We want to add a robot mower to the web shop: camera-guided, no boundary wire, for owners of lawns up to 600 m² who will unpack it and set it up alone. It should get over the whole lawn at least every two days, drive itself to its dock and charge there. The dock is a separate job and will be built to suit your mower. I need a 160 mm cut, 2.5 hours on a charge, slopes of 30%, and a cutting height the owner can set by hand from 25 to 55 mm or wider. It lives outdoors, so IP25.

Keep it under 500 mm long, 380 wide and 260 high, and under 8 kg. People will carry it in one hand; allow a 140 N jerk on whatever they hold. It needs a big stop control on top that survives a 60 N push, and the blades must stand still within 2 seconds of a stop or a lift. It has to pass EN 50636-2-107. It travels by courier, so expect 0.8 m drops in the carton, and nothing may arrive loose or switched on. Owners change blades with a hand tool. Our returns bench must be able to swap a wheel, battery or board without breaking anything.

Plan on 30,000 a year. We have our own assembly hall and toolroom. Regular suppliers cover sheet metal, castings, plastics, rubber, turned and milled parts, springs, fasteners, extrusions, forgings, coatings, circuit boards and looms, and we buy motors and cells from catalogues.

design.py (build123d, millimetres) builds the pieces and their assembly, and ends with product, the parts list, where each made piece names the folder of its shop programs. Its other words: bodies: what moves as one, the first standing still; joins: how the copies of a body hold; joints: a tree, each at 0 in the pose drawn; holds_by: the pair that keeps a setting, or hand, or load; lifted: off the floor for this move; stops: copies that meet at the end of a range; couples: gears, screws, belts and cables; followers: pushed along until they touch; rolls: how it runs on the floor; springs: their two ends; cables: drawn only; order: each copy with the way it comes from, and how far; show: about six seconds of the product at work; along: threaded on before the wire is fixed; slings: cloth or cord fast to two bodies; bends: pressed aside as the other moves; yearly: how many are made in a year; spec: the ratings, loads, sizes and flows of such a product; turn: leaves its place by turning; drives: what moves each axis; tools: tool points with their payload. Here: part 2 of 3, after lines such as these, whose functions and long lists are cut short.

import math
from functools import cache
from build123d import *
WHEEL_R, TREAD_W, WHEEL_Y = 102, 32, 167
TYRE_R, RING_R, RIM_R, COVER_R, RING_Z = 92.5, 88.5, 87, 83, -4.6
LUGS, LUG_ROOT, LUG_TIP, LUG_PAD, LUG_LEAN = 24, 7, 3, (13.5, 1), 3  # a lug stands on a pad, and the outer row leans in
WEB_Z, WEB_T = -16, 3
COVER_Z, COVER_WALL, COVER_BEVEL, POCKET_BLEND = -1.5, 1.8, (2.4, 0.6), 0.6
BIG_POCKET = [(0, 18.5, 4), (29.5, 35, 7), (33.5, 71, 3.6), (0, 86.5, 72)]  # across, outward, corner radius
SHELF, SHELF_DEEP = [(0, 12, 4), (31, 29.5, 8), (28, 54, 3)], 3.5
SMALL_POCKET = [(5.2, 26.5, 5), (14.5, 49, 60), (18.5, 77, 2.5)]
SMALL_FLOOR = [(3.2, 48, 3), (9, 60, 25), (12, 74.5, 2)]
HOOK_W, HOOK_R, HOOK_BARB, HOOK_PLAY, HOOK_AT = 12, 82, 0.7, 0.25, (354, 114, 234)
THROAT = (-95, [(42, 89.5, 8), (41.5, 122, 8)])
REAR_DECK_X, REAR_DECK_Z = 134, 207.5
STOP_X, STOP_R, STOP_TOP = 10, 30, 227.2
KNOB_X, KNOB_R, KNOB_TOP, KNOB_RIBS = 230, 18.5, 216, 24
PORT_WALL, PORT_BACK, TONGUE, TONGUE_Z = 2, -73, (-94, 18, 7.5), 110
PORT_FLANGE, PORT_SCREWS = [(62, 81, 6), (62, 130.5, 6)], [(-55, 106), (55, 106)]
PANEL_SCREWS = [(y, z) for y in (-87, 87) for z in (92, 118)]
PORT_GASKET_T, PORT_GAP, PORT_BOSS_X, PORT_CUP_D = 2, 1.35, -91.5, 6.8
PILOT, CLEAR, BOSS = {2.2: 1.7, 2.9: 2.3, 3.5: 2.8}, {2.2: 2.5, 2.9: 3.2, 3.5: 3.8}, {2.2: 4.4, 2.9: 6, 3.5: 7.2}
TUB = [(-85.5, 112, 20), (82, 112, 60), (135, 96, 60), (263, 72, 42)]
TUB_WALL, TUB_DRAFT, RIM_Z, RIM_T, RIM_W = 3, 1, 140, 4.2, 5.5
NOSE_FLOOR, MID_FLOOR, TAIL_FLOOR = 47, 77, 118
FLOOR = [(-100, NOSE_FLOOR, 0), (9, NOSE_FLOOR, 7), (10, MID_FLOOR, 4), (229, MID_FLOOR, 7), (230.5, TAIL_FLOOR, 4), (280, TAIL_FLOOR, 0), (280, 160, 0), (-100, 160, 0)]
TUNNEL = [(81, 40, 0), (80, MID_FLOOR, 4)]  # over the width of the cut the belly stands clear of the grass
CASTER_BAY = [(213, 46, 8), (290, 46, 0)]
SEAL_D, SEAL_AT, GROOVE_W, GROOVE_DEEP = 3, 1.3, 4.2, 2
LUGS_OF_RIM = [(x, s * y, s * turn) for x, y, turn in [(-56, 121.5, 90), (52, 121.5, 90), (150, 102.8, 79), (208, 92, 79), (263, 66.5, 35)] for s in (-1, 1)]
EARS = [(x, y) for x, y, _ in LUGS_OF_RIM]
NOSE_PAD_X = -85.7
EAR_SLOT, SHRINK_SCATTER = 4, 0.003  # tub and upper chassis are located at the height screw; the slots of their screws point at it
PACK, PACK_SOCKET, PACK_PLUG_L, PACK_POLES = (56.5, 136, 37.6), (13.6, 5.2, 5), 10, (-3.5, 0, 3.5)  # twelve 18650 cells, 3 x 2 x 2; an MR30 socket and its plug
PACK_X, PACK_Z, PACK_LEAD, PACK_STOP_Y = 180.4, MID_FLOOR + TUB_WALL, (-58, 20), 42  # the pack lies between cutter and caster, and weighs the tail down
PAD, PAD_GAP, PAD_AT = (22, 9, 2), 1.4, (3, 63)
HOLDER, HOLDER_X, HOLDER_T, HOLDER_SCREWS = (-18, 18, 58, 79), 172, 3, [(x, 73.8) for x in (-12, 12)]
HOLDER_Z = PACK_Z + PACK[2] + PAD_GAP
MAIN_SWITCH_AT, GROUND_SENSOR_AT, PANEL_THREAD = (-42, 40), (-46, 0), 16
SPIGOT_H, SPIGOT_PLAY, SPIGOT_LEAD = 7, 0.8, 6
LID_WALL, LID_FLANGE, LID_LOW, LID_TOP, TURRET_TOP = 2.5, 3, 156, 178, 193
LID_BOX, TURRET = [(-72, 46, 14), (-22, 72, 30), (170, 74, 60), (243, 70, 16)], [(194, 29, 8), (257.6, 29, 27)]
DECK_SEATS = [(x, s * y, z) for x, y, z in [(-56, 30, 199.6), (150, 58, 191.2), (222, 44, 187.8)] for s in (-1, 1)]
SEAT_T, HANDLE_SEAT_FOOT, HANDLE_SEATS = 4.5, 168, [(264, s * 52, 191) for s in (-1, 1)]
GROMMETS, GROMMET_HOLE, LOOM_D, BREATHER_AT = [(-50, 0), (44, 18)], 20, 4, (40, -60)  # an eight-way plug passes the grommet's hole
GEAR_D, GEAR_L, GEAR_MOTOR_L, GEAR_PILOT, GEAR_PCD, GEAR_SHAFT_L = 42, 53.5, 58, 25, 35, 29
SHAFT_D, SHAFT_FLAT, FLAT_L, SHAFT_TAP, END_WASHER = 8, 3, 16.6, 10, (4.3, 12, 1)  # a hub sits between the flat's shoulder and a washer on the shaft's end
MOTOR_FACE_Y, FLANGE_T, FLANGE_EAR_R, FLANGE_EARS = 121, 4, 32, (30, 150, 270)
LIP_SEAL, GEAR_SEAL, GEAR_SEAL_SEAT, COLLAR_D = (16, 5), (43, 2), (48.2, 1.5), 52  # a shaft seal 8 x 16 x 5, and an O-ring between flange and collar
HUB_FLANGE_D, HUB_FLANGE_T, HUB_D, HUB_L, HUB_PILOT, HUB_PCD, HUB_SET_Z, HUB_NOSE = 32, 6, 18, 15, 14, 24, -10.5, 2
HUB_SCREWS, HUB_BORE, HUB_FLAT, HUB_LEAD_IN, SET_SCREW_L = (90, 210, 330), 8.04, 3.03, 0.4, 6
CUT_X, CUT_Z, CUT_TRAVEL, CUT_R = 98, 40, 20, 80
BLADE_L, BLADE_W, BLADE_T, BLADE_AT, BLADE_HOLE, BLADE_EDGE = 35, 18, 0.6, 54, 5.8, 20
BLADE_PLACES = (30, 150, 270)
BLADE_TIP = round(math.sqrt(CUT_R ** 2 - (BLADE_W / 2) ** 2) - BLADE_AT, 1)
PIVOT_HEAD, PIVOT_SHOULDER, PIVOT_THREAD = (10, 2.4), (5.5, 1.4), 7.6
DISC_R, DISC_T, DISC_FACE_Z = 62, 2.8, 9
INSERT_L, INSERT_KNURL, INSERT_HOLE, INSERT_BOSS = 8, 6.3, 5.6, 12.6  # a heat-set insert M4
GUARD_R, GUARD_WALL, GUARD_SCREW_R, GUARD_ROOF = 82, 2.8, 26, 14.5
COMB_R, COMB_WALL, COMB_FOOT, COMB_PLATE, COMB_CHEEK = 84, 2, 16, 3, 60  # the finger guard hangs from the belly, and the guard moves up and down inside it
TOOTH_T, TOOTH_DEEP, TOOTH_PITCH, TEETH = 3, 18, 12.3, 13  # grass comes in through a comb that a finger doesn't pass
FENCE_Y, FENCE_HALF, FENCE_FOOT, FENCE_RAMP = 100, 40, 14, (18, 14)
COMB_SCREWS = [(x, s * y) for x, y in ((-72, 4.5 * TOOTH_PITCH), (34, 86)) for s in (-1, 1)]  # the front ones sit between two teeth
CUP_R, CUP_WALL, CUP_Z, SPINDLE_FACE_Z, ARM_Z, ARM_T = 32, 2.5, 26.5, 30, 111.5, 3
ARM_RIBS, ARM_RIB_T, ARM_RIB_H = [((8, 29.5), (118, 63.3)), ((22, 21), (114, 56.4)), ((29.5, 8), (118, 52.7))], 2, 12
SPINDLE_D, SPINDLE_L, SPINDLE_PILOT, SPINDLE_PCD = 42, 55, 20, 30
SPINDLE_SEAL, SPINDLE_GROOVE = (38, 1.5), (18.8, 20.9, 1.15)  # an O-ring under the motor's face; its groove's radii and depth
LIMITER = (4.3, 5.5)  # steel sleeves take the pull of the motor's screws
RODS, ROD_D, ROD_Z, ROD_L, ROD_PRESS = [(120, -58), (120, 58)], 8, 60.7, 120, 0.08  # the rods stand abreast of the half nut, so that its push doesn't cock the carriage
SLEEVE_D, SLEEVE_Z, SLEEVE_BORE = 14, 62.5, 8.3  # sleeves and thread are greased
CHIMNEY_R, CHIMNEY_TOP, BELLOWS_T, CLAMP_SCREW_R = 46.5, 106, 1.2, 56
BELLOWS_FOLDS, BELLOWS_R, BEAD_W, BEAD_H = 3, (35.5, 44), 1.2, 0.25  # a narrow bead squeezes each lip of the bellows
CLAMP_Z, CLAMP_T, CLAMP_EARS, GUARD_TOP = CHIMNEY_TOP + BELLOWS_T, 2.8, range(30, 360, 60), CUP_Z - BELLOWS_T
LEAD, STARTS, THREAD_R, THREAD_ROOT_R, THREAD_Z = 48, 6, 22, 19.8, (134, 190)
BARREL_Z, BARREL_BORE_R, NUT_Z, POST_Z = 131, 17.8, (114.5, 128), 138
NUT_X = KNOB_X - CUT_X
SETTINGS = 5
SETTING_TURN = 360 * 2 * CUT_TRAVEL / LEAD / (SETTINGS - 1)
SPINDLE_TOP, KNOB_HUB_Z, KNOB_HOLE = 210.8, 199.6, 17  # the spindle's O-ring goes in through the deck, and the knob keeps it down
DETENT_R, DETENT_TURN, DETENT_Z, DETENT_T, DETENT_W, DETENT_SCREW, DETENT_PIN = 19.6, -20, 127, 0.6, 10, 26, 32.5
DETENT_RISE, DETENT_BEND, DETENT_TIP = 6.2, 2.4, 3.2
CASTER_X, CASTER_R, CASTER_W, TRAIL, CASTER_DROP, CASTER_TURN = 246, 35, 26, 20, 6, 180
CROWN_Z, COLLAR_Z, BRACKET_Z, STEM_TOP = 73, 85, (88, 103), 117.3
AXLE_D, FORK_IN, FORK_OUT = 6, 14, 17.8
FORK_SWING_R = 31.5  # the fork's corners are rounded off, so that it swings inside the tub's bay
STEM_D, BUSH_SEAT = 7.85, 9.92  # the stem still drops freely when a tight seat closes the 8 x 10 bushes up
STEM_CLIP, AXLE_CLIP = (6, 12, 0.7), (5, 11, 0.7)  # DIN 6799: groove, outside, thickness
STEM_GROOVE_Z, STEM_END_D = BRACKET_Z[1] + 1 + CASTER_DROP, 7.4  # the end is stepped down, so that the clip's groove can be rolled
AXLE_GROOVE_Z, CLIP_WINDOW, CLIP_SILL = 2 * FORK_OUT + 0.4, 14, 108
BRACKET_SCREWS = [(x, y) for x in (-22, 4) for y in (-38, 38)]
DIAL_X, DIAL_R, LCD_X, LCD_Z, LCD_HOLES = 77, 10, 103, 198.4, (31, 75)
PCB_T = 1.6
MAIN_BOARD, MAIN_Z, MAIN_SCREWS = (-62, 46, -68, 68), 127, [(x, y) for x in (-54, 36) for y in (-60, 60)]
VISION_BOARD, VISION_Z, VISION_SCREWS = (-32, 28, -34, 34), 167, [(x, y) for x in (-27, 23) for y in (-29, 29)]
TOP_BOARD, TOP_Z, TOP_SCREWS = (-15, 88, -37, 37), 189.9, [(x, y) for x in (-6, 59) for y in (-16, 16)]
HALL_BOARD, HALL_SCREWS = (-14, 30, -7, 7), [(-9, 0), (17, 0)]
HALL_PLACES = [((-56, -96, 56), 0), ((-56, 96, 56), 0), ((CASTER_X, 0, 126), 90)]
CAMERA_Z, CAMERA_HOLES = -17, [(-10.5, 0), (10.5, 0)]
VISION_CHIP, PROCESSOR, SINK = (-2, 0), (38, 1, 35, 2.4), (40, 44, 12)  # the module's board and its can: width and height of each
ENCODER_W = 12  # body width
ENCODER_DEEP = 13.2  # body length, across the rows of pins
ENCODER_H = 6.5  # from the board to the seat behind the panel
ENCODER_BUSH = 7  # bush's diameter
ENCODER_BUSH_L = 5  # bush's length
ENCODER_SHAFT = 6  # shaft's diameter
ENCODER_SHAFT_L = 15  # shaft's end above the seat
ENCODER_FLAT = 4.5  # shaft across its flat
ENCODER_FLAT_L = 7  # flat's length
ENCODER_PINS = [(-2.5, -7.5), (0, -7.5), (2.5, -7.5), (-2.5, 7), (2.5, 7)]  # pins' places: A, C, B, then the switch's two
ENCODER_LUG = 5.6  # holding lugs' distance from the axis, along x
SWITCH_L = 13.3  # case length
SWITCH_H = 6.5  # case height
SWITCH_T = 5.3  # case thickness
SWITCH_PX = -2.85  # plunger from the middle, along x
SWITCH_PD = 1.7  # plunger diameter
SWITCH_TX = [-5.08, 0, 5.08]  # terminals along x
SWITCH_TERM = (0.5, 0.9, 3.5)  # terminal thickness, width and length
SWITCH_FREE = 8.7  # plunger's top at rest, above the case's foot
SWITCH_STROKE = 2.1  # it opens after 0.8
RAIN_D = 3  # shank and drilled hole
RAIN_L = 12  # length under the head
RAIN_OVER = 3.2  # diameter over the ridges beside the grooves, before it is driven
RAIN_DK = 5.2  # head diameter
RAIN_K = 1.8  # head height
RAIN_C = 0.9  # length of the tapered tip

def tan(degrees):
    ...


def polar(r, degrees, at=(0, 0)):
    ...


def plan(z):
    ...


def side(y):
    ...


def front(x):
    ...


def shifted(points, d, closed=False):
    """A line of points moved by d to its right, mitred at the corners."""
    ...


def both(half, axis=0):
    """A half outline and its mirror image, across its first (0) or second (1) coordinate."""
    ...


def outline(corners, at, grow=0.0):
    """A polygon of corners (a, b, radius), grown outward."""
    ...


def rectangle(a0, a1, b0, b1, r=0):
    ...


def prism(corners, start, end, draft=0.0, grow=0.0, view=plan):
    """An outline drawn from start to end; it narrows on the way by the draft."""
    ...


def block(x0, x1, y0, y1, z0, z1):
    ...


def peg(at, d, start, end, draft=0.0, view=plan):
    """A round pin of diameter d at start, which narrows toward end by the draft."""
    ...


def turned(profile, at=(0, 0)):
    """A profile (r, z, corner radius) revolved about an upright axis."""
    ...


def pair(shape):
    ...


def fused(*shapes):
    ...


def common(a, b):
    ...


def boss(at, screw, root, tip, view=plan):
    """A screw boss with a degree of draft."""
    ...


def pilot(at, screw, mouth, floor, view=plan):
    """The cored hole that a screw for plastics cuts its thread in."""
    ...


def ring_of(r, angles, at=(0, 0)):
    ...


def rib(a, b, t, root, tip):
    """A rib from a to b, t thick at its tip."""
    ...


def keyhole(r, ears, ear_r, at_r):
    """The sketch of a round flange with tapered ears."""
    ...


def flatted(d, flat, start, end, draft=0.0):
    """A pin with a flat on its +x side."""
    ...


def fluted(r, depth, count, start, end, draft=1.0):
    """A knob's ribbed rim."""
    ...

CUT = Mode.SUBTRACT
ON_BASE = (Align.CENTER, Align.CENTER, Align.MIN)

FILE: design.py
def make_knob():
    with BuildPart() as knob:
        add(fluted(KNOB_R, 1.3, KNOB_RIBS, KNOB_TOP - 5.5, KNOB_TOP, 2))
        add(peg((0, 0), 2 * KNOB_R - 3.6, KNOB_TOP - 5, REAR_DECK_Z + 0.6, 2))
        add(peg((0, 0), 2 * KNOB_R - 7.6, REAR_DECK_Z, KNOB_TOP - 2.2, 2), mode=CUT)
        add(peg((0, 0), 14.6, KNOB_TOP - 2, KNOB_HUB_Z, 0.7))
        add([flatted(9.8, 3.9, KNOB_HUB_Z, SPINDLE_TOP, 0.5), peg((0, 0), 8, KNOB_TOP, SPINDLE_TOP + 2, 3), peg((0, 0), CLEAR[3.5], SPINDLE_TOP - 1, KNOB_TOP)], mode=CUT)
        add(peg((0, 0), 12.4, KNOB_HUB_Z, KNOB_HUB_Z + 2.7, 45), mode=CUT)
        add(block(-KNOB_R + 3, -6, -0.7, 0.7, KNOB_TOP - 0.5, KNOB_TOP), mode=CUT)  # the pointer
    return knob.part


# ---- Chassis
TUB_EDGE = both(TUB, 1)
FLANGE_SCREWS = ring_of(FLANGE_EAR_R, FLANGE_EARS, (0, WHEEL_R))
CLAMP_SCREWS = ring_of(CLAMP_SCREW_R, CLAMP_EARS)
ROD_PLACES = [(CUT_X + x, y) for x, y in RODS]
COMB_PLACES = [(CUT_X + x, y) for x, y in COMB_SCREWS]
CASTER_SCREWS = [(CASTER_X + x, y) for x, y in BRACKET_SCREWS]
HOLDER_PLACES = [(HOLDER_X + x, s * y) for s in (-1, 1) for x, y in HOLDER_SCREWS]
DETENT_AT = polar(DETENT_R, DETENT_TURN - 90, (KNOB_X, 0))
DETENT_SCREW_AT, DETENT_PIN_AT = polar(DETENT_SCREW, DETENT_TURN, DETENT_AT), polar(DETENT_PIN, DETENT_TURN, DETENT_AT)
HALL_POSTS = [(*polar(a, turn, (x, y)), z) for (x, y, z), turn in HALL_PLACES for a, _ in HALL_SCREWS]


def nose_wall(z):
    """Where the inside of the tub's front wall is at that height."""
    return TUB[0][0] + TUB_WALL + (RIM_Z - z) * tan(TUB_DRAFT)


def tub_body(inset=0.0):
    walls = prism(TUB_EDGE, RIM_Z + inset, 40, TUB_DRAFT, inset * tan(TUB_DRAFT) - inset)
    tunnel, bay = prism(both(TUNNEL), -100, 30, grow=inset, view=front), prism(both(CASTER_BAY, 1), TAIL_FLOOR + inset, 60, -TUB_DRAFT, inset)
    return common(walls, prism(FLOOR, -130, 130, grow=-inset, view=side)).cut(tunnel, bay)


def tower(at, screw, floor, top):
    """A tall boss, and the core that hollows it from below."""
    d = BOSS[screw] + 1.4 + 2 * (top - floor) * tan(1.2)
    return peg(at, d, floor - 1, top, 1.2), peg(at, d - 3.6, floor - TUB_WALL - 1, top - 12.5, 1.2)


def tub_towers():
    floor = MID_FLOOR + TUB_WALL
    return [tower(p, 2.9, floor, MAIN_Z) for p in MAIN_SCREWS] + [tower((CUT_X + x, y), 2.9, floor, CLAMP_Z) for x, y in CLAMP_SCREWS] + [tower(p, 3.5, floor, HOLDER_Z) for p in HOLDER_PLACES]


def motor_bores(s):
    seat = peg((0, WHEEL_R), GEAR_SEAL_SEAT[0], s * MOTOR_FACE_Y, s * (MOTOR_FACE_Y - GEAR_SEAL_SEAT[1]), view=side)
    return [peg((0, WHEEL_R), GEAR_D + 0.7, s * MOTOR_FACE_Y, s * 106, 0.6, side), seat, *(pilot(p, 3.5, s * MOTOR_FACE_Y, s * 110.6, view=side) for p in FLANGE_SCREWS)]


def nose_bores():
    return [prism(both(THROAT[1]), -88, -80, 1, PORT_WALL + 0.3, front), *(peg(p, CLEAR[3.5], -88, -80, view=front) for p in PANEL_SCREWS), *(pilot(p, 2.9, PORT_BOSS_X, NOSE_PAD_X + 2.2, front) for p in PORT_SCREWS)]


def ear_slot(at):
    x, y = at[0] - KNOB_X, at[1]
    r, spare = EAR_SLOT / 2, SHRINK_SCATTER * math.hypot(x, y)
    return prism(rectangle(-r - spare, r + spare, -r, r, r - 0.2), RIM_Z - 5, RIM_Z, 1).rotate(Axis.Z, math.degrees(math.atan2(y, x))).translate((*at, 0))


def rim_flange(start, end):
    lug = prism([(-8, -11), (5.5, -4.5, 4), (5.5, 4.5, 4), (-8, 11)], start, end, 2)
    return [prism(TUB_EDGE, start, end, 2, RIM_W), *(lug.rotate(Axis.Z, turn).translate((x, y, 0)) for x, y, turn in LUGS_OF_RIM)]


def make_tub():
    floor, tail, towers, lowest = MID_FLOOR + TUB_WALL, TAIL_FLOOR + TUB_WALL, tub_towers(), CUT_Z - CUT_TRAVEL + SLEEVE_Z
    with BuildPart() as tub:
        add([tub_body(), *rim_flange(RIM_Z, RIM_Z - RIM_T)])
        add([prism(both(PORT_FLANGE), -83.5, NOSE_PAD_X, 3, 0.6, front), *(peg(p, 9, -83.5, NOSE_PAD_X, 3, front) for p in PANEL_SCREWS), *(boss(p, 2.9, -84, PORT_BOSS_X, front) for p in PORT_SCREWS)])
        for s in (-1, 1):  # collars for the gearmotors
            add([peg((0, WHEEL_R), COLLAR_D + 0.4, s * 110, s * MOTOR_FACE_Y, 1, side), *(boss(p, 3.5, s * 110, s * MOTOR_FACE_Y, side) for p in FLANGE_SCREWS)])
        add(tub_body(TUB_WALL), mode=CUT)
        add(prism(TUB_EDGE, RIM_Z - GROOVE_DEEP, RIM_Z + 1, grow=SEAL_AT + GROOVE_W / 2).cut(prism(TUB_EDGE, RIM_Z - 5, RIM_Z + 2, grow=SEAL_AT - GROOVE_W / 2)), mode=CUT)
        add(peg((CUT_X, 0), 2 * (CHIMNEY_R + 3.2), floor - 1, CHIMNEY_TOP, 0.6))
        add(peg((CUT_X, 0), 2 * CHIMNEY_R + 0.6, MID_FLOOR, CHIMNEY_TOP, 0.6), mode=CUT)
        add([t for t, _ in towers] + [boss(p, 3.5, tail - 1, tail + 9) for p in CASTER_SCREWS] + [boss(p, 3.5, floor - 1, floor + 9) for p in COMB_PLACES] + [boss((x, y), 2.2, z - 7, z) for x, y, z in HALL_POSTS])
        add([peg(p, SLEEVE_D, floor - 1, z, 1) for p in ROD_PLACES for z in (lowest, ROD_Z - TUB_WALL)])  # the rods' sockets, which stop the carriage
        add([peg((KNOB_X, 0), 13, tail - 1, POST_Z, 1), peg((KNOB_X, 0), 7.9, POST_Z - 1, POST_Z + 9, 0.5)])  # the height screw's foot bearing
        add([boss(DETENT_SCREW_AT, 2.9, tail - 1, DETENT_Z), peg(DETENT_PIN_AT, 4.2, tail - 1, DETENT_Z, 1), peg(DETENT_PIN_AT, 1.9, DETENT_Z, DETENT_Z + 1.5)])
        add([rib(polar(CHIMNEY_R + 1.5, a, (CUT_X, 0)), polar(CHIMNEY_R + 28, a, (CUT_X, 0)), 1.6, floor - 1, floor + 9) for a in (60, 120, 240, 300)])
        add([rib((CUT_X + 24, y), (PACK_X - PACK[0] / 2 - 0.5, y), 1.8, floor - 1, floor + 16) for y in (-PACK_STOP_Y, PACK_STOP_Y)])  # they stop the pack
        add([c for _, c in towers] + [peg((KNOB_X, 0), 8.4, TAIL_FLOOR, POST_Z - 3, 1), peg((KNOB_X, 0), 3.6, POST_Z - 4, POST_Z + 7, 1)], mode=CUT)
        add([*motor_bores(-1), *motor_bores(1), *nose_bores()], mode=CUT)
        pilots = [pilot(p, 2.9, MAIN_Z, MAIN_Z - 10) for p in MAIN_SCREWS] + [pilot((CUT_X + x, y), 2.9, CHIMNEY_TOP + 2, CHIMNEY_TOP - 9) for x, y in CLAMP_SCREWS]
        pilots += [pilot((x, y), 2.2, z, z - 6) for x, y, z in HALL_POSTS] + [pilot(DETENT_SCREW_AT, 2.9, DETENT_Z, DETENT_Z - 7)]
        pilots += [pilot(p, 3.5, HOLDER_Z, HOLDER_Z - 11) for p in HOLDER_PLACES] + [pilot(p, 3.5, TAIL_FLOOR, tail + 7.6) for p in CASTER_SCREWS] + [pilot(p, 3.5, MID_FLOOR, floor + 7.6) for p in COMB_PLACES]
        add(pilots + [ear_slot(p) for p in EARS] + [peg(p, PANEL_THREAD + 0.2, MID_FLOOR, floor) for p in (MAIN_SWITCH_AT, GROUND_SENSOR_AT)], mode=CUT)
        add([peg(p, d, lowest, z, draft) for p in ROD_PLACES for d, z, draft in ((ROD_D - ROD_PRESS, ROD_Z, 0), (ROD_D + 1, lowest - 1.5, 30))], mode=CUT)
    return tub.part


def lid_body(inset=0.0):
    low = prism(TUB_EDGE, RIM_Z - SPIGOT_H - inset, LID_LOW - inset, 3, SPIGOT_H * tan(3) - TUB_WALL - SPIGOT_PLAY - inset)
    return fused(low, prism(both(LID_BOX, 1), LID_LOW - 5, LID_TOP - inset, 4, -inset), prism(both(TURRET, 1), LID_LOW - 6, TURRET_TOP - inset, 1, -inset))


def make_lid():
    roof, turret, highest, rod_top = LID_TOP - LID_WALL, TURRET_TOP - LID_WALL, CUT_Z + CUT_TRAVEL + ARM_Z + ARM_T, ROD_Z + ROD_L + 0.5
    with BuildPart() as lid:
        add([lid_body().cut(block(-100, 280, -130, 130, 125, RIM_Z)), prism(TUB_EDGE, RIM_Z, RIM_Z - SPIGOT_H, SPIGOT_LEAD, -TUB_WALL - SPIGOT_PLAY), *rim_flange(RIM_Z, RIM_Z + LID_FLANGE)])
        add([boss(p, 3.5, RIM_Z + 1, RIM_Z + 14.5) for p in EARS] + [peg((x, y), 13.6, LID_TOP - 1, z - SEAT_T, 2) for x, y, z in DECK_SEATS] + [peg((KNOB_X, 0), 19.6, TURRET_TOP - 1, KNOB_HUB_Z - 0.3, 2)])
        add(lid_body(LID_WALL), mode=CUT)
        add([peg(p, SLEEVE_D, roof + 1, z, 1) for p in ROD_PLACES for z in (highest, rod_top + 2)] + [boss(p, 2.9, roof + 1, VISION_Z) for p in VISION_SCREWS])
        add([peg((x, y), 9, roof - 1, z - SEAT_T - 2.5, 2) for x, y, z in DECK_SEATS], mode=CUT)
        add([peg(p, d, highest, z, draft) for p in ROD_PLACES for d, z, draft in ((SLEEVE_BORE, rod_top, 0.5), (SLEEVE_BORE + 3.4, highest + 2.5, 40))], mode=CUT)  # funnels catch the rods once the spigot has entered
        add([peg((x, y), CLEAR[3.5], LID_TOP, z) for x, y, z in DECK_SEATS] + [pilot(p, 3.5, RIM_Z, RIM_Z + 13) for p in EARS] + [pilot(p, 2.9, VISION_Z, roof + 0.5) for p in VISION_SCREWS], mode=CUT)
        add([peg((KNOB_X, 0), 12.5, turret - 1, 200), peg((KNOB_X, 0), 15.5, turret, turret + 3, 35), peg((KNOB_X, 0), 15.2, KNOB_HUB_Z - 2.4, 200)], mode=CUT)
        add([peg(BREATHER_AT, 12, roof - 1, LID_TOP + 1), *(peg(p, GROMMET_HOLE, roof - 1, LID_TOP + 1) for p in GROMMETS)], mode=CUT)
    return lid.part


def make_seal():
    path = outline(TUB_EDGE, plan(0), SEAL_AT)
    with BuildPart() as seal:
        with BuildSketch(Plane(path @ 0, z_dir=path % 0)):
            Circle(SEAL_D / 2)
        sweep(path=path)
    return seal.part


def make_battery_clamp():
    y0, y1 = HOLDER[2:]
    with BuildPart() as clamp:  # z = 0 on the tub's towers; it presses a foam pad onto one end of the pack
        add(prism(rectangle(*HOLDER, 5), 0, HOLDER_T, 2))
        add([rib((x, y0 + 2), (x, y1 - 2), 1.6, HOLDER_T - 1, HOLDER_T + 2.5) for x in (-5, 5)])
        with Locations(*HOLDER_SCREWS):
            Hole(CLEAR[3.5] / 2, 5)
    return clamp.part


def make_battery_pad():
    with BuildPart() as pad:
        with BuildSketch():
            RectangleRounded(*PAD[:2], 3)
        extrude(amount=PAD[2])
    return pad.part


# ---- Drive
def make_motor_flange():
    plate = keyhole(COLLAR_D / 2, FLANGE_EARS, 5, FLANGE_EAR_R)
    with BuildPart() as flange:  # z = 0 on the gearbox's face
        extrude(plate, amount=FLANGE_T, taper=1)
        add(peg((0, 0), LIP_SEAL[0] + 6, FLANGE_T - 1, FLANGE_T + LIP_SEAL[1] + 1, 1))
        add([peg((0, 0), GEAR_PILOT + 0.1, 0, 2.1), peg((0, 0), LIP_SEAL[0] - 0.05, FLANGE_T + 1, 12)], mode=CUT)
        Hole(SHAFT_D / 2 + 1, 12)
        with PolarLocations(GEAR_PCD / 2, 4, 45):
            Hole(2.2, 12)
        with Locations(*ring_of(FLANGE_EAR_R, FLANGE_EARS)):
            Hole(CLEAR[3.5] / 2, 12)
    return flange.part


def make_hub():
    with BuildPart() as hub:  # z = 0 on the face that carries a wheel or the disc
        with BuildSketch(Plane.XZ):
            spigot, flange, body, mouth = HUB_PILOT / 2 - 0.05, HUB_FLANGE_D / 2, HUB_D / 2, HUB_BORE / 2 + HUB_LEAD_IN
            Polygon((0, HUB_NOSE), (spigot - 0.5, HUB_NOSE), (spigot, HUB_NOSE - 0.5), (spigot, 0), (flange - 0.4, 0), (flange, -0.4), (flange, -HUB_FLANGE_T), (body, -HUB_FLANGE_T),
                    (body, 0.5 - HUB_L), (body - 0.5, -HUB_L), (mouth, -HUB_L), (0, mouth - HUB_L), align=None)
        revolve(axis=Axis.Z)
        add(flatted(HUB_BORE, HUB_FLAT, -HUB_L, HUB_NOSE), mode=CUT)  # the bore's flat carries the torque
        with Locations(*ring_of(HUB_PCD / 2, HUB_SCREWS)):
            Hole(2, HUB_FLANGE_T)
        add(peg((0, HUB_SET_Z), 5, 0, HUB_D, view=front), mode=CUT)
    return hub.part


def hook_sector(a, r0, r1, half, z0, z1):
    """A piece of a ring about the wheel's axis, at the angle a."""
    turn = math.degrees(half / HOOK_R)
    return Solid.revolve(Face(outline(rectangle(r0, r1, z0, z1), side(0))), 2 * turn, Axis.Z).rotate(Axis.Z, a - turn)


def make_wheel_core():
    back, bore = WEB_Z - WEB_T, COVER_R + 0.15
    with BuildPart() as core:
        add(turned([(HUB_PILOT / 2, WEB_Z), (bore, WEB_Z), (bore + 0.15, RING_Z), (RIM_R, RING_Z), (RIM_R - 0.3, -TREAD_W),
                    (bore + 1.25, -TREAD_W), (bore + 1.05, back), (HUB_PILOT / 2, back)]))
        add(turned([(19, back + 1), (21.2, back + 1), (21, back - 10), (19.2, back - 10)]))  # ribs
        add([rib(polar(20, a), polar(bore + 1.8, a), 1.5, back + 1, back - 9) for a in range(20, 360, 40)])
        add([hook_sector(a, HOOK_R - 3.6, HOOK_R + 0.1, HOOK_W / 2 + 0.3, back - 1, WEB_Z + 1) for a in HOOK_AT], mode=CUT)
        with Locations(*ring_of(HUB_PCD / 2, HUB_SCREWS)):
            Hole(2.2)
    return core.part


def make_wheel_ring():
    lip = COVER_Z - COVER_WALL
    with BuildPart() as ring:  # the cover traps its lip, and the cover's hooks keep it from turning
        add(turned([(COVER_R - 2, RING_Z), (RING_R - 0.1, RING_Z), (RING_R - 0.2, 0, 0.5), (COVER_R + 0.6, COVER_Z), (COVER_R + 0.5, lip), (COVER_R - 2, lip)]))
        add([hook_sector(a, COVER_R - 3, COVER_R + 0.5, HOOK_W / 2 + 0.3, RING_Z, lip) for a in HOOK_AT], mode=CUT)
    return ring.part


def make_tyre():
    middle = -TREAD_W / 2
    pad, high = LUG_PAD
    lug = both([(TYRE_R - 1.5, pad / 2 + 0.6, 0), (TYRE_R + high - 0.3, pad / 2, 0), (TYRE_R + high, LUG_ROOT / 2 - 0.2, 2), (WHEEL_R, LUG_TIP / 2, 0.8)], 1)
    with BuildPart() as tyre:
        add(turned([(RING_R, 0), (TYRE_R - 0.4, 0), (TYRE_R, middle), (TYRE_R - 0.4, -TREAD_W), (RIM_R - 0.3, -TREAD_W), (RIM_R, RING_Z), (RING_R - 0.05, RING_Z)]))
        rows = [prism(lug, middle, 0, 0.7), prism(lug, middle, -TREAD_W, 0.7).rotate(Axis.Z, 180 / LUGS)]
        with PolarLocations(0, LUGS):
            add(rows)
        add(turned([(RING_R + 1, 0), (WHEEL_R + 1, 0), (WHEEL_R + 1, -LUG_LEAN)]), mode=CUT)
    return tyre.part


def pockets(wall=0.0):
    """The cover's three stepped pockets and three tapered ones."""
    def pocket(top, floor, depth, narrower):
        return Solid.make_loft([outline(both(top), plan(COVER_Z + 0.5), wall), outline(both(floor), plan(COVER_Z - depth - wall), wall - narrower)], ruled=True)
    deep = COVER_Z - WEB_Z - COVER_WALL
    big = fused(pocket(BIG_POCKET, BIG_POCKET, deep, 2.8), pocket(SHELF, SHELF, SHELF_DEEP, 1.8))
    small = pocket(SMALL_POCKET, SMALL_FLOOR, deep - 0.3, 0)
    return [s.rotate(Axis.Z, a + turn) for a in (0, 120, 240) for s, turn in ((big, 180), (small, 0))]


def make_wheel_cover():
    root, catch, barb = COVER_Z - 1, WEB_Z - WEB_T - HOOK_PLAY, HOOK_R + 0.1 + HOOK_BARB
    hook = [(HOOK_R - 1.8, root), (HOOK_R, root), (HOOK_R, catch), (barb, catch), (barb, catch - 0.6), (HOOK_R - 0.6, catch - 3.5), (HOOK_R - 1.4, catch - 3.5)]
    turn = math.degrees(HOOK_W / 2 / HOOK_R)
    with BuildPart() as cover:
        add(turned([(0, COVER_Z - COVER_WALL), (COVER_R, COVER_Z - COVER_WALL), (COVER_R - 0.02, COVER_Z - COVER_BEVEL[1]), (COVER_R - COVER_BEVEL[0], COVER_Z), (0, COVER_Z)]))
        add([common(p, block(-90, 90, -90, 90, -30, COVER_Z - 0.5)) for p in pockets(COVER_WALL)])
        add(pockets(), mode=CUT)
        fillet([e for wire in cover.faces().sort_by(Axis.Z)[-1].inner_wires() for e in wire.edges()], POCKET_BLEND)
        add([Solid.revolve(Face(outline(hook, side(0))), 2 * turn, Axis.Z).rotate(Axis.Z, a - turn) for a in HOOK_AT])
        add(peg((0, 0), 3.6, COVER_Z, COVER_Z - 0.6, 50), mode=CUT)  # the dimple in the middle
        add([rib(polar(SMALL_POCKET[-1][1] - 1, a), polar(COVER_R + 1, a), 0.6, COVER_Z + 1, COVER_Z - 0.7) for a in (90, 210, 330)], mode=CUT)  # the nicks that clock it
    return cover.part


# ---- Cutter and its lift
GUARD_SCREWS = ring_of(GUARD_SCREW_R, (60, 180, 300))
SPINDLE_SCREWS = ring_of(SPINDLE_PCD / 2, (0, 120, 240))


@cache
def thread(play=0.0):
    """The height screw's six-start right-hand thread, about its own axis."""
    step, low, high = 360 / STARTS, THREAD_ROOT_R + play, THREAD_R + play
    root, crest, edges = 19.5 + 6 * play, 8 + 6 * play, []
    for a in (k * step for k in range(STARTS)):
        at = lambda r, turn: Vector(*polar(r, a + turn), THREAD_Z[0])
        edges += [Edge.make_three_point_arc(at(low, -root), at((low + high) / 2, -(root + crest) / 2), at(high, -crest)), Edge.make_three_point_arc(at(high, -crest), at(high, 0), at(high, crest)),
                  Edge.make_three_point_arc(at(high, crest), at((low + high) / 2, (root + crest) / 2), at(low, root)), Edge.make_three_point_arc(at(low, root), at(low, step / 2), at(low, step - root))]
    length = THREAD_Z[1] - THREAD_Z[0]
    return Solid.extrude_linear_with_rotation(Face(Wire(edges)), (0, 0, THREAD_Z[0]), (0, 0, length), 360 * length / LEAD)


def make_height_screw():
    web = POST_Z + 10
    with BuildPart() as screw:
        add([thread(), peg((0, 0), 2 * THREAD_ROOT_R - 0.1, BARREL_Z, THREAD_Z[0])])  # the detent's ring passes the half nut as the screw is wound in
        add([peg((0, 0), 2 * BARREL_BORE_R, BARREL_Z, web, 0.6), peg((0, 0), 2 * BARREL_BORE_R + 0.5, THREAD_Z[1], web + 2.5, 0.6)], mode=CUT)
        add([peg((0, 0), 13, web + 1, POST_Z, 0.6), peg((0, 0), 12.85, web + 1, KNOB_HUB_Z - 0.2, 0.5), flatted(9.7, 3.85, KNOB_HUB_Z - 0.2, SPINDLE_TOP, 0.5)])
        add(peg((0, 0), 11.9, KNOB_HUB_Z - 0.2, KNOB_HUB_Z + 2.3, 45))  # the O-ring's lead-in
        add([peg((0, 0), 8.2, POST_Z, KNOB_HUB_Z - 4.5, 0.6), pilot((0, 0), 3.5, SPINDLE_TOP, KNOB_HUB_Z - 2.8)], mode=CUT)
        apex = DETENT_Z + DETENT_RISE
        notch = prism([(-4, apex - 4), (4, apex - 4), (0, apex, DETENT_BEND + DETENT_T)], -23, -16, view=side)
        add([notch.rotate(Axis.Z, DETENT_TURN + (k - 2) * SETTING_TURN) for k in range(SETTINGS)], mode=CUT)
    return screw.part


def make_detent():
    t, r, end = DETENT_T, DETENT_BEND, DETENT_PIN + 3
    upper = [(end, t), (DETENT_RISE - t, t), (0, DETENT_RISE), (-DETENT_TIP, DETENT_RISE - DETENT_TIP)]
    lower = shifted(upper, -t)
    with BuildPart() as spring:  # the nose stands over the origin
        add(prism([upper[0], (*upper[1], r), (*upper[2], r + t), upper[3], lower[3], (*lower[2], r), (*lower[1], r + t), lower[0]], -DETENT_W / 2, DETENT_W / 2, view=side))
        with Locations((DETENT_SCREW, 0, t)):
            Hole(1.55)
        with Locations((DETENT_PIN, 0, t)):
            Hole(1.05)
    return spring.part


def loom_notch():
    """The way of the blade motor's loom out of its cup."""
    top = ARM_Z + ARM_T
    return prism([(-8, top + 1), (-6, SPINDLE_FACE_Z + SPINDLE_L + 3, 4), (6, SPINDLE_FACE_Z + SPINDLE_L + 3, 4), (8, top + 1)], -CUP_R - 2, -CUP_R + 6, view=front)


def make_carriage():
    top, (x, y) = ARM_Z + ARM_T, RODS[1]
    cup = lambda inset, z0, z1: peg((0, 0), 2 * (CUP_R - inset), z0, z1, 0.55)
    with BuildPart() as carriage:
        add([cup(0, top, CUP_Z), prism(both([(0, CUP_R - 0.5, 0), (x + 8, y + 10.6, 8), (x + 8, y - 7, 8), (NUT_X - 22.6, 13, 2)], 1), top, ARM_Z, 2)])
        add([peg(p, SLEEVE_D, top, SLEEVE_Z, 0.6) for p in RODS])
        add([r for a, b in ARM_RIBS for r in pair(rib(a, b, ARM_RIB_T, ARM_Z + 1, ARM_Z - ARM_RIB_H))])  # they carry the mower's weight if the disc rests on a stone
        add(rib((NUT_X - 26.5, -46), (NUT_X - 26.5, 46), ARM_RIB_T, ARM_Z + 1, ARM_Z - ARM_RIB_H))
        nut = prism(rectangle(NUT_X - 25.2, NUT_X - 16.4, -12, 12), top - 1, NUT_Z[1], 0.6).cut(peg((NUT_X, 0), 2 * THREAD_R + 0.8, top - 2, NUT_Z[0]))
        add(nut.cut(thread(0.3).translate((NUT_X, 0, -CUT_Z))))  # the half nut
        add([rib((NUT_X - 31, s * 8), (NUT_X - 24.5, s * 8), 1.8, top - 1, NUT_Z[1] - 1) for s in (-1, 1)])
        add(cup(CUP_WALL, top, SPINDLE_FACE_Z), mode=CUT)
        add([boss(p, 3.5, SPINDLE_FACE_Z - 1, CUP_Z + 13) for p in GUARD_SCREWS])
        add([pilot(p, 3.5, CUP_Z, CUP_Z + 11) for p in GUARD_SCREWS] + [peg(p, LIMITER[1] - 0.06, CUP_Z, SPINDLE_FACE_Z) for p in SPINDLE_SCREWS] + [peg((0, 0), SPINDLE_PILOT + 0.1, CUP_Z, SPINDLE_FACE_Z)], mode=CUT)
        add([peg(p, d, SLEEVE_Z, z, draft) for p in RODS for d, z, draft in ((SLEEVE_BORE, top, 0), (SLEEVE_BORE + 1, SLEEVE_Z + 1, 30))], mode=CUT)  # drilled, so that they guide at both ends
        add([loom_notch(), turned(rectangle(*SPINDLE_GROOVE[:2], SPINDLE_FACE_Z - SPINDLE_GROOVE[2], SPINDLE_FACE_Z + 1))], mode=CUT)
    return carriage.part


def bellows_line():
    low, high = CUP_Z - BELLOWS_T / 2, CHIMNEY_TOP - CUT_Z + BELLOWS_T / 2
    folds = [(BELLOWS_R[k % 2], low + (high - low) * k / (2 * BELLOWS_FOLDS)) for k in range(2 * BELLOWS_FOLDS + 1)]
    return [(21, low), *folds[:-1], (BELLOWS_R[0], high - 3), (BELLOWS_R[0], high), (CHIMNEY_R + 3, high)]


def make_bellows():
    with BuildPart() as bellows:
        add(turned(shifted(bellows_line(), BELLOWS_T / 2) + shifted(bellows_line(), -BELLOWS_T / 2)[::-1]))
        add([peg(p, 6.6, CUP_Z - 2, CUP_Z + 1) for p in GUARD_SCREWS], mode=CUT)
    return bellows.part


def bead(r, face, way):
    """The ridge that presses into a lip of the bellows."""
    root, tip = face - way * 0.5, face + way * BEAD_H
    return turned([(r - BEAD_W / 2 - 0.15, root), (r + BEAD_W / 2 + 0.15, root), (r + BEAD_W / 2, tip), (r - BEAD_W / 2, tip)])


def make_clamp_ring():
    plate, line = keyhole(CHIMNEY_R + 4, CLAMP_EARS, 4.5, CLAMP_SCREW_R), CHIMNEY_R + 1.5
    with BuildPart() as ring:
        extrude(plate, amount=CLAMP_T)
        add([bead(line, 0, -1), turned([(line - 1, 1), (line + 1, 1), (line + 0.9, CLAMP_T + 4), (line - 0.9, CLAMP_T + 4)])])
        Hole(CUP_R + 1.5)
        with Locations(*CLAMP_SCREWS):
            Hole(CLEAR[2.9] / 2)
    return ring.part

def make_guard():
    top = [(20.5, GUARD_TOP), (33, GUARD_TOP), (43, GUARD_ROOF), (GUARD_R, GUARD_ROOF)]
    under = shifted(top, GUARD_WALL)
    with BuildPart() as guard:
        add(turned([top[0], (*top[1], 4), (*top[2], 4), top[3], under[3], (*under[2], 4 + GUARD_WALL), (*under[1], 4 - GUARD_WALL), under[0]]))
        add([bead(GUARD_SCREW_R + 4.2, GUARD_TOP, 1), *(peg(p, 6.2, GUARD_TOP - 1, CUP_Z, 2) for p in GUARD_SCREWS)])
        add([peg(p, CLEAR[3.5], 20, 30) for p in GUARD_SCREWS], mode=CUT)
    return guard.part


def make_finger_guard():
    low, root, foot, cheek = MID_FLOOR - COMB_PLATE, MID_FLOOR - COMB_PLATE + 1, COMB_FOOT, COMB_R + COMB_WALL / 2 + 0.5
    wall = Face(outline([(COMB_R - 2, root), (COMB_R + COMB_WALL + 0.5, root), (COMB_R + COMB_WALL, foot), (COMB_R - 2, foot)], side(0)))
    with BuildPart() as comb:  # z = 0 on the ground under the spindle
        add([peg((-TOOTH_DEEP, 0), 2 * (COMB_R + 2), low, MID_FLOOR, 2), peg((0, 0), 2 * (COMB_R + 3), low, MID_FLOOR, 2),
             prism(rectangle(-COMB_CHEEK - 2, FENCE_HALF + 2, -FENCE_Y - 2, FENCE_Y + 2, 2), low, MID_FLOOR, 2)])
        add(Solid.revolve(wall, 180, Axis.Z).rotate(Axis.Z, -90))  # the rim is closed behind and at the sides
        add(pair(rib((-COMB_CHEEK, cheek), (2, cheek), COMB_WALL, root, foot)))
        for k in range(TEETH):  # the teeth slope, and ride over a root
            y = TOOTH_PITCH * (k - (TEETH - 1) / 2)
            back = -math.sqrt(COMB_R ** 2 - y * y)
            tip = back - TOOTH_DEEP
            ramp = prism([(back + 2.5, root), (tip, root), (tip, foot + 14), (back - 5, foot), (back + 2.5, foot)], y - 3, y + 3, view=side)
            add(common(ramp, rib((tip - 2, y), (back + 4, y), TOOTH_T, root, foot - 1)))
        skid = prism(both([(FENCE_HALF - FENCE_RAMP[0], FENCE_FOOT, 10), (FENCE_HALF, FENCE_FOOT + FENCE_RAMP[1], 0), (FENCE_HALF + 0.2, root, 0)]), FENCE_Y - 3, FENCE_Y + 3, view=side)
        add(pair(common(skid, rib((-FENCE_HALF - 2, FENCE_Y), (FENCE_HALF + 2, FENCE_Y), COMB_WALL, root, FENCE_FOOT - 1))))  # a fence outside the rim keeps fingers off, and is a skid
        add(pair(rib((-20, cheek), (-20, FENCE_Y), COMB_WALL, root, foot)))  # it ties the fence to the rim
        add([peg((0, 0), 2 * COMB_R, foot - 3, MID_FLOOR + 1, 0.5), *(peg(p, CLEAR[3.5], low - 1, MID_FLOOR + 1) for p in COMB_SCREWS)], mode=CUT)
    return comb.part


def make_disc():
    low, seat = PIVOT_SHOULDER[1], DISC_FACE_Z - DISC_T
    with BuildPart() as disc:
        add(turned([(HUB_PILOT / 2, DISC_FACE_Z), (21, DISC_FACE_Z), (31, low + DISC_T), (DISC_R - 2.4, low + DISC_T), (DISC_R - 2.2, low + 6), (DISC_R - 0.1, low + 6), (DISC_R, low), (30.4, low), (20.4, seat), (HUB_PILOT / 2, seat)]))
        add([peg(p, INSERT_BOSS, low + 1, low + INSERT_L + 0.6, 1) for p in ring_of(BLADE_AT, BLADE_PLACES)])
        add([rib(polar(24, a), polar(BLADE_AT - 4, a), 1.6, low + 2.4, low + 6.5).cut(peg((0, 0), 60.4, low - 0.1, seat + 1, 62.5)) for a in BLADE_PLACES])
        with Locations(*ring_of(BLADE_AT, BLADE_PLACES)):
            Hole(INSERT_HOLE / 2, 12)
        with Locations(*ring_of(HUB_PCD / 2, HUB_SCREWS)):
            Hole(2.2, 12)
    return disc.part


def make_blade():
    bevel, w = (BLADE_T - 0.05) / tan(BLADE_EDGE), BLADE_W / 2
    with BuildPart() as blade:  # both long edges cut
        with BuildSketch(Plane.YZ.offset(BLADE_TIP - BLADE_L)):
            Polygon((-w, 0), (w, 0), (w, 0.05), (w - bevel, BLADE_T), (bevel - w, BLADE_T), (-w, 0.05), align=None)
        extrude(amount=BLADE_L)
        Hole(BLADE_HOLE / 2)
    return blade.part


def make_blade_screw():
    (head, high), (shoulder, long) = PIVOT_HEAD, PIVOT_SHOULDER
    end = long + PIVOT_THREAD
    with BuildPart() as screw:  # the blade lies on the head, at z = 0
        add(turned([(0, -high), (head / 2 - 0.8, -high), (head / 2, 0.8 - high), (head / 2, 0), (shoulder / 2, 0), (shoulder / 2, long), (1.55, long), (1.55, long + 0.9), (2, long + 0.9), (2, end - 0.5), (1.5, end), (0, end)]))
        with BuildSketch(Plane.XY.offset(-high)):
            RegularPolygon(1.5, 6, major_radius=False)
        extrude(amount=2, mode=CUT)
    return screw.part


# ---- Caster (its own origin is on the ground under the stem)
def make_caster_wheel():
    w, bore = CASTER_W / 2, AXLE_D / 2 + 0.1
    half = [(bore, 0), (bore + (w + 0.7) * tan(0.55), w + 0.7), (6.2, w + 0.7), (6.5, 1.5, 1.5), (CASTER_R - 3.9, 1.5, 1.5), (CASTER_R - 3.6, w), (CASTER_R - 1.2, w, 1.2), (CASTER_R, w / 2.5, 30)]
    with BuildPart() as wheel:
        add(turned(both(half, 1)))
        add([rib(polar(5.6, a), polar(CASTER_R - 3, a), 1.4, 0, s * (w - 2)) for a in range(0, 360, 60) for s in (-1, 1)])
    return wheel.part


def make_caster_fork():
    top = CROWN_Z + 3.5
    with BuildPart() as fork:
        add(prism([(-13, top), (TRAIL + 10, top), (TRAIL + 8, CASTER_R - 8, 7.5), (TRAIL - 5, CASTER_R - 8, 9), (-12.8, CROWN_Z - 3, 3)], -FORK_OUT - 1, FORK_OUT + 1, view=side))
        add(prism([(FORK_OUT + 0.4, top + 1), (FORK_OUT - 0.15, 20), (FORK_OUT + 5, 20), (FORK_OUT + 5, top + 1)], -30, 40, view=front), mode=CUT)
        add(prism([(-FORK_OUT - 0.4, top + 1), (-FORK_OUT + 0.15, 20), (-FORK_OUT - 5, 20), (-FORK_OUT - 5, top + 1)], -30, 40, view=front), mode=CUT)
        add(prism(both([(FORK_IN + 0.5, 20), (FORK_IN, CROWN_Z, 2)]), -30, 40, view=front), mode=CUT)
        add(peg((0, 0), 2 * FORK_SWING_R, top + 1, 20, 0.6), mode=Mode.INTERSECT)
        add([peg((0, 0), 15.4, top - 1, COLLAR_Z, 1), *(rib(polar(6.5, a), polar(r, a), 1.8, top - 1, top + 5) for a, r in ((25, 30), (-25, 30), (100, 16), (-100, 16)))])
        add([peg((0, 0), STEM_D - 0.08, CROWN_Z - 1, COLLAR_Z), peg((TRAIL, CASTER_R), AXLE_D + 0.15, -20, 20, view=side)], mode=CUT)
    return fork.part


def make_caster_stem():
    r, end, groove, z, wide = STEM_D / 2, STEM_END_D / 2, STEM_CLIP[0] / 2, STEM_GROOVE_Z, STEM_CLIP[2] + 0.05
    with BuildPart() as stem:
        add(turned([(0, CROWN_Z), (r - 0.6, CROWN_Z), (r, CROWN_Z + 0.6), (r, COLLAR_Z), (7, COLLAR_Z), (7, BRACKET_Z[0] - 1), (r, BRACKET_Z[0] - 1), (r, z - 1.5), (end, z - 1), (end, z),
                    (groove, z), (groove, z + wide), (end, z + wide), (end, STEM_TOP - 0.4), (end - 0.4, STEM_TOP), (2.55, STEM_TOP), (2.55, STEM_TOP - 3), (0, STEM_TOP - 3)]))
    return stem.part


def make_caster_axle():
    r, groove, z, wide = AXLE_D / 2 - 0.02, AXLE_CLIP[0] / 2, AXLE_GROOVE_Z, AXLE_CLIP[2] + 0.05
    with BuildPart() as axle:
        add(turned([(0, -2), (4.6, -2), (5, -1.6), (5, 0), (r, 0), (r, z), (groove, z), (groove, z + wide), (r, z + wide), (r, z + 2.5), (r - 0.5, z + 3), (0, z + 3)]))
    return axle.part


def clip_window():
    """The stem's clip slides in from behind, through the wall of the well."""
    return prism(rectangle(0, 18, -CLIP_WINDOW / 2, CLIP_WINDOW / 2), TAIL_FLOOR + 1, CLIP_SILL, 1.5)


def make_caster_bracket():
    (low, high), plate = BRACKET_Z, TAIL_FLOOR - 3
    with BuildPart() as bracket:
        add(prism(rectangle(-29, 14, -45, 45, 7), TAIL_FLOOR, plate, 2))
        add([peg((0, 0), 23, plate + 1, high - 3, 1.5), peg((0, 0), 15.8, high - 1, low, 1)])
        for x, y in BRACKET_SCREWS:
            reach, way = math.hypot(x, y) - 6.5, math.degrees(math.atan2(y, x))
            web = common(rib((6.5, 0), (reach, 0), 1.8, plate + 1, low + 1), prism([(0, low), (8, low), (reach + 1, plate - 1), (reach + 1, plate + 2), (0, plate + 2)], -5, 5, view=side))
            add(web.rotate(Axis.Z, way))
        add([peg((0, 0), 17.6, TAIL_FLOOR, high, 1.5), peg((0, 0), BUSH_SEAT, low, high), *(peg(p, CLEAR[3.5], plate, TAIL_FLOOR) for p in BRACKET_SCREWS)], mode=CUT)
        add(clip_window(), mode=CUT)
    return bracket.part


# ---- Boards
STOP_SWITCH_AT = (STOP_X - SWITCH_PX, 7.2)  # its plunger stands under the washer, and its case 1 clear of the largest screw head


def bare_board(size, screws, holes=(), screw=2.9):
    with BuildPart() as board:
        add(prism(rectangle(*size, 2), 0, PCB_T))
        add([peg(p, CLEAR[screw], 0, PCB_T) for p in screws] + [peg(p, d, 0, PCB_T) for p, d in holes], mode=CUT)
    return board.part


def make_main_board():
    return bare_board(MAIN_BOARD, MAIN_SCREWS)


def make_vision_board():
    return bare_board(VISION_BOARD, VISION_SCREWS)


def make_hall_board():
    return bare_board(HALL_BOARD, HALL_SCREWS, screw=2.2)


def make_display_board():
    holes = [((DIAL_X + x, y), 1) for x, y in ENCODER_PINS] + [((DIAL_X + s * ENCODER_LUG, 0), 2.4) for s in (-1, 1)] + [((STOP_SWITCH_AT[0] + x, STOP_SWITCH_AT[1]), 1.3) for x in SWITCH_TX]
    return bare_board(TOP_BOARD, TOP_SCREWS, holes)


def sink_section():
    (_, width, high), base, fins, t = SINK, 2.5, 9, 1.4
    left = [k * (width - t) / (fins - 1) - width / 2 for k in range(fins)]
    comb = [p for y in left for p in ((y, base), (y, high), (y + t, high), (y + t, base))]
    return [(-width / 2, 0), *comb[1:-1], (width / 2, 0)]


def make_heat_sink():
    with BuildPart() as sink:
        with BuildSketch(Plane.YZ):
            Polygon(*sink_section()[::-1], align=None)
        extrude(amount=SINK[0] / 2, both=True)
    return sink.part


# ---- Bought parts
def pan_screw(d, length, head, high, point):
    with BuildPart() as screw:
        add(turned([(0, -length), (d / 2 - point[0], -length), (d / 2, point[1] - length), (d / 2, 0), (head / 2, 0), (head / 2, 0.55 * high), (0.32 * head, high), (0, high)]))
        with Locations((0, 0, high)):
            Box(0.5 * head, 0.12 * head, high, mode=CUT)
            Box(0.12 * head, 0.5 * head, high, mode=CUT)
    return screw.part


@cache
def make_tapping_screw(d, length):
    return pan_screw(d, length, {2.2: 4.2, 2.9: 5.5, 3.5: 6.6}[d], 0.83 * d, (0.4 * d, 0.8 * d))


def make_machine_screw(length):
    return pan_screw(4, length, 8, 3.1, (0.45, 0.48))


def tube(bore, outside, start, end):
    with BuildPart() as part:
        add(turned(rectangle(bore / 2, outside / 2, start, end)))
    return part.part


def pin(d, length):
    c = d / 10
    with BuildPart() as part:
        add(turned([(0, 0), (d / 2 - c, 0), (d / 2, c), (d / 2, length - c), (d / 2 - c, length), (0, length)]))
    return part.part


def make_set_screw():
    with BuildPart() as screw:
        add(turned([(0, -SET_SCREW_L), (1.9, -SET_SCREW_L), (2.5, 0.6 - SET_SCREW_L), (2.5, 0), (0, 0)]))
        with BuildSketch():
            RegularPolygon(1.25, 6, major_radius=False)
        extrude(amount=-2, mode=CUT)
    return screw.part


def e_clip(groove, outside, thickness):
    with BuildPart() as clip:
        with BuildSketch():
            Circle(outside / 2)
            Circle(groove / 2, mode=CUT)
            Polygon((0, -0.4 * groove), (outside, -0.55 * groove), (outside, 0.55 * groove), (0, 0.4 * groove), align=None, mode=CUT)
        extrude(amount=thickness)
    return clip.part


def make_bush():
    with BuildPart() as bush:
        add(turned([(4.03, 1), (7.5, 1), (7.5, 0), (5, 0), (5, -5.7), (4.6, -6.5), (4.03, -6.5)]))
    return bush.part


def o_ring(bore, cord):
    with BuildPart() as ring:
        Torus((bore + cord) / 2, cord / 2)
    return ring.part


def make_insert():
    """Its knurl melts into the boss, and is drawn at the hole's size"""
    return tube(4, INSERT_HOLE, -INSERT_L, 0)


def make_grommet():
    r, bore = GROMMET_HOLE / 2, LOOM_D / 2
    with BuildPart() as grommet:  # it opens along one side to take the loom, and the hole presses that slit shut
        add(turned([(bore, -2.5), (r + 2.5, -2.5, 1), (r + 2.5, 0), (r, 0), (r, LID_WALL), (r + 0.7, LID_WALL), (r - 1, LID_WALL + 2), (bore, LID_WALL + 2)]))
    return grommet.part


def make_breather():
    with BuildPart() as vent:
        add(turned([(0, -3), (5.6, -3), (6.4, -0.6), (6.4, 0), (6, 0), (6, LID_WALL), (8.5, LID_WALL), (8.5, LID_WALL + 4, 1.5), (0, LID_WALL + 4)]))
    return vent.part


def motor(d, length, spigot, screws, joints):
    with BuildPart() as case:
        add(turned([(0, -length), (d / 2, -length, 2), (d / 2, 0), (spigot / 2, 0), (spigot / 2, 2), (SHAFT_D / 2 + 0.1, 2), (SHAFT_D / 2 + 0.1, -16), (0, -16)]))
        add([turned(rectangle(d / 2 - 0.4, d, -z - 0.6, -z)) for z in joints] + [peg(p, 4, 0, -8) for p in screws], mode=CUT)
    return case.part


GEAR_SCREWS = ring_of(GEAR_PCD / 2, (45, 135, 225, 315))


def make_gearmotor():
    return motor(GEAR_D, GEAR_L + GEAR_MOTOR_L, GEAR_PILOT, GEAR_SCREWS, (10, GEAR_L - 6, GEAR_L, GEAR_L + GEAR_MOTOR_L - 16))


def make_blade_motor():
    return motor(SPINDLE_D, SPINDLE_L, SPINDLE_PILOT, SPINDLE_SCREWS, (10, SPINDLE_L - 10))


def motor_shaft(length):
    r = SHAFT_D / 2 - 0.01
    with BuildPart() as shaft:
        add(turned([(0, -16), (r, -16), (r, length - 0.5), (r - 0.5, length), (0, length)]))
        add([block(SHAFT_FLAT, SHAFT_D, -5, 5, length - FLAT_L, length), peg((0, 0), 4, length, length - SHAFT_TAP)], mode=CUT)
    return shaft.part


def mr30_outline():
    """Square at the plus end and round at the other, so that it mates one way only."""
    x, y = PACK_SOCKET[0] / 2, PACK_SOCKET[1] / 2
    return [(-x, -y, 0), (x, -y, 2.3), (x, y, 2.3), (-x, y, 0)]


PACK_OUTLET = Plane((-PACK[0] / 2, *PACK_LEAD), x_dir=(0, 1, 0), z_dir=(-1, 0, 0)).location


def make_battery():
    with BuildPart() as pack:
        add(prism(rectangle(-PACK[0] / 2, PACK[0] / 2, 0, PACK[2], 9), -PACK[1] / 2, PACK[1] / 2, view=side))
        with Locations(PACK_OUTLET):
            add(prism(mr30_outline(), -1, PACK_SOCKET[2], grow=-0.6))
    return pack.part


def make_battery_plug():
    with BuildPart() as plug:
        add(prism(mr30_outline(), 0, PACK_PLUG_L))
        add([prism(mr30_outline(), 0, PACK_SOCKET[2], grow=-0.62), *(peg((x, 0), 2.3, 0, PACK_PLUG_L) for x in PACK_POLES)], mode=CUT)
    return plug.part


def make_camera():
    with BuildPart() as camera:  # the lens has an M12 x 0.5 barrel
        add(turned([(0, -0.2), (3, -0.3), (3.2, -1), (5, -0.4), (5.2, 0.4), (7, 0.4), (7, -5), (6, -5), (6, CAMERA_Z + 6), (0, CAMERA_Z + 6)]))
        add([block(-7.5, 7.5, -7.5, 7.5, CAMERA_Z, CAMERA_Z + 6), prism(rectangle(-13.5, 13.5, -10, 10, 2), CAMERA_Z, CAMERA_Z - PCB_T), block(-5, 5, -8, -4, CAMERA_Z - 1, CAMERA_Z - 5)])
        add([peg(p, CLEAR[2.2], CAMERA_Z, CAMERA_Z - 3) for p in CAMERA_HOLES], mode=CUT)
    return camera.part


def make_sonar_sleeve():
    with BuildPart() as sleeve:
        add(turned([(6, 0.9), (8.4, 0.9, 0.6), (8.4, 0.2), (7.7, 0.2), (7.7, -2.9), (8.1, -2.9), (7.3, -5), (7, -5), (7, -1.5), (6, -1.5)]))
    return sleeve.part


def make_sonar():
    with BuildPart() as head:
        add(turned([(0, -1.2), (2.4, -1.2), (2.6, -2), (4, -2), (4.2, -1), (5.2, -1), (5.4, -1.5), (7, -1.5), (7, -8), (5, -9.5), (0, -9.5)]))
    return head.part


def make_lcd():
    with BuildPart() as lcd:
        add([block(-18, 18, -40, 40, -PCB_T, 0), block(-12.15, 12.15, -35.65, 35.65, 0, 7.6), *(peg((0, y), 16, -1, -3.6, 20) for y in (-16, 16))])
        add(block(-8, 8, -32.25, 32.25, 7.1, 8), mode=CUT)
        with GridLocations(*LCD_HOLES, 2, 2):
            Hole(1.25)
    return lcd.part


def make_encoder_body():
    down = (Align.CENTER, Align.CENTER, Align.MAX)
    with BuildPart() as body:
        Box(ENCODER_W - 0.8, ENCODER_DEEP, ENCODER_H, align=down)
        chamfer(body.edges().filter_by(Axis.Z), 0.8)
        Box(ENCODER_W, 9, 1, align=down)  # the steel frame, folded down at both sides
        with Locations(*[(s * (ENCODER_W / 2 - 0.3), 0, 0) for s in (-1, 1)]):
            Box(0.6, 5, ENCODER_H - 1, align=down)
        with Locations(*[(s * ENCODER_LUG, 0, -ENCODER_H + 2) for s in (-1, 1)]):
            Box(0.6, 2.1, 5, align=down)  # lugs through the board
        for x, y in ENCODER_PINS:
            side = math.copysign(1, y)
            with Locations((x, y - side * 1.3, -ENCODER_H + 1.5)):
                Box(0.8, 3, 0.4)
            with Locations((x, y, -ENCODER_H + 1.7)):
                Box(0.8, 0.4, 5.2, align=down)
        Cylinder(ENCODER_BUSH / 2, ENCODER_BUSH_L, align=(Align.CENTER, Align.CENTER, Align.MIN))
        chamfer(body.edges().group_by(Axis.Z)[-1], 0.4)
        with Locations((0, 0, -3)):
            Cylinder(2.55, ENCODER_BUSH_L + 3, align=(Align.CENTER, Align.CENTER, Align.MIN), mode=Mode.SUBTRACT)
    return body.part


def make_encoder_shaft():
    up, shoulder = (Align.CENTER, Align.CENTER, Align.MIN), ENCODER_BUSH_L + 0.55
    with BuildPart() as shaft:
        with Locations((0, 0, -2.4)):
            Cylinder(2.5, shoulder + 3, align=up)  # the neck that runs in the bush
        with Locations((0, 0, shoulder)):
            Cylinder(ENCODER_SHAFT / 2, ENCODER_SHAFT_L - shoulder, align=up)
        chamfer(shaft.edges().group_by(Axis.Z)[-1], 0.5)
        with Locations((0, ENCODER_FLAT - ENCODER_SHAFT / 2, ENCODER_SHAFT_L - ENCODER_FLAT_L)):
            Box(ENCODER_SHAFT, ENCODER_SHAFT, ENCODER_FLAT_L, align=(Align.CENTER, Align.MIN, Align.MIN), mode=Mode.SUBTRACT)
    return shaft.part


def make_switch_case():
    with BuildPart() as case:  # z = 0 on the board
        Box(SWITCH_L, SWITCH_T, SWITCH_H, align=ON_BASE)
        chamfer(case.edges().filter_by(Axis.Z), 0.4)
        with Locations(*[(x, 0, -SWITCH_TERM[2]) for x in SWITCH_TX]):
            Box(*SWITCH_TERM, align=ON_BASE)
        with Locations((SWITCH_PX, 0, SWITCH_H)):
            Hole(SWITCH_PD / 2 + 0.05, SWITCH_STROKE + 1.5)
    return case.part


def make_switch_plunger():
    with BuildPart() as plunger:
        add(peg((SWITCH_PX, 0), SWITCH_PD, SWITCH_H - 1.2, SWITCH_FREE))
        fillet(plunger.edges().group_by(Axis.Z)[-1], SWITCH_PD / 5)
    return plunger.part


def make_rain_pin():
    with BuildPart() as pin:
        with BuildSketch():
            Circle(RAIN_D / 2)
            for side in (-17, 17):  # a ridge stands up on both sides of each groove
                with PolarLocations(RAIN_OVER / 2 - 0.07 * RAIN_D, 3, start_angle=side - 90):
                    Circle(0.07 * RAIN_D)
            with PolarLocations(RAIN_D / 2, 3, start_angle=-90):
                Rectangle(0.2 * RAIN_D, 0.2 * RAIN_D, rotation=45, mode=Mode.SUBTRACT)
        extrude(amount=-(RAIN_L - RAIN_C))
        with Locations((0, 0, -RAIN_L + RAIN_C / 2)):
            Cone(0.38 * RAIN_D, 0.49 * RAIN_D, RAIN_C)
        with BuildSketch(Plane.XZ):
            with BuildLine():
                TangentArc((0, RAIN_K), (RAIN_DK / 2, 0), tangent=(1, 0))
                Polyline((RAIN_DK / 2, 0), (0, 0), (0, RAIN_K))
            make_face()
        revolve(axis=Axis.Z)
    return pin.part
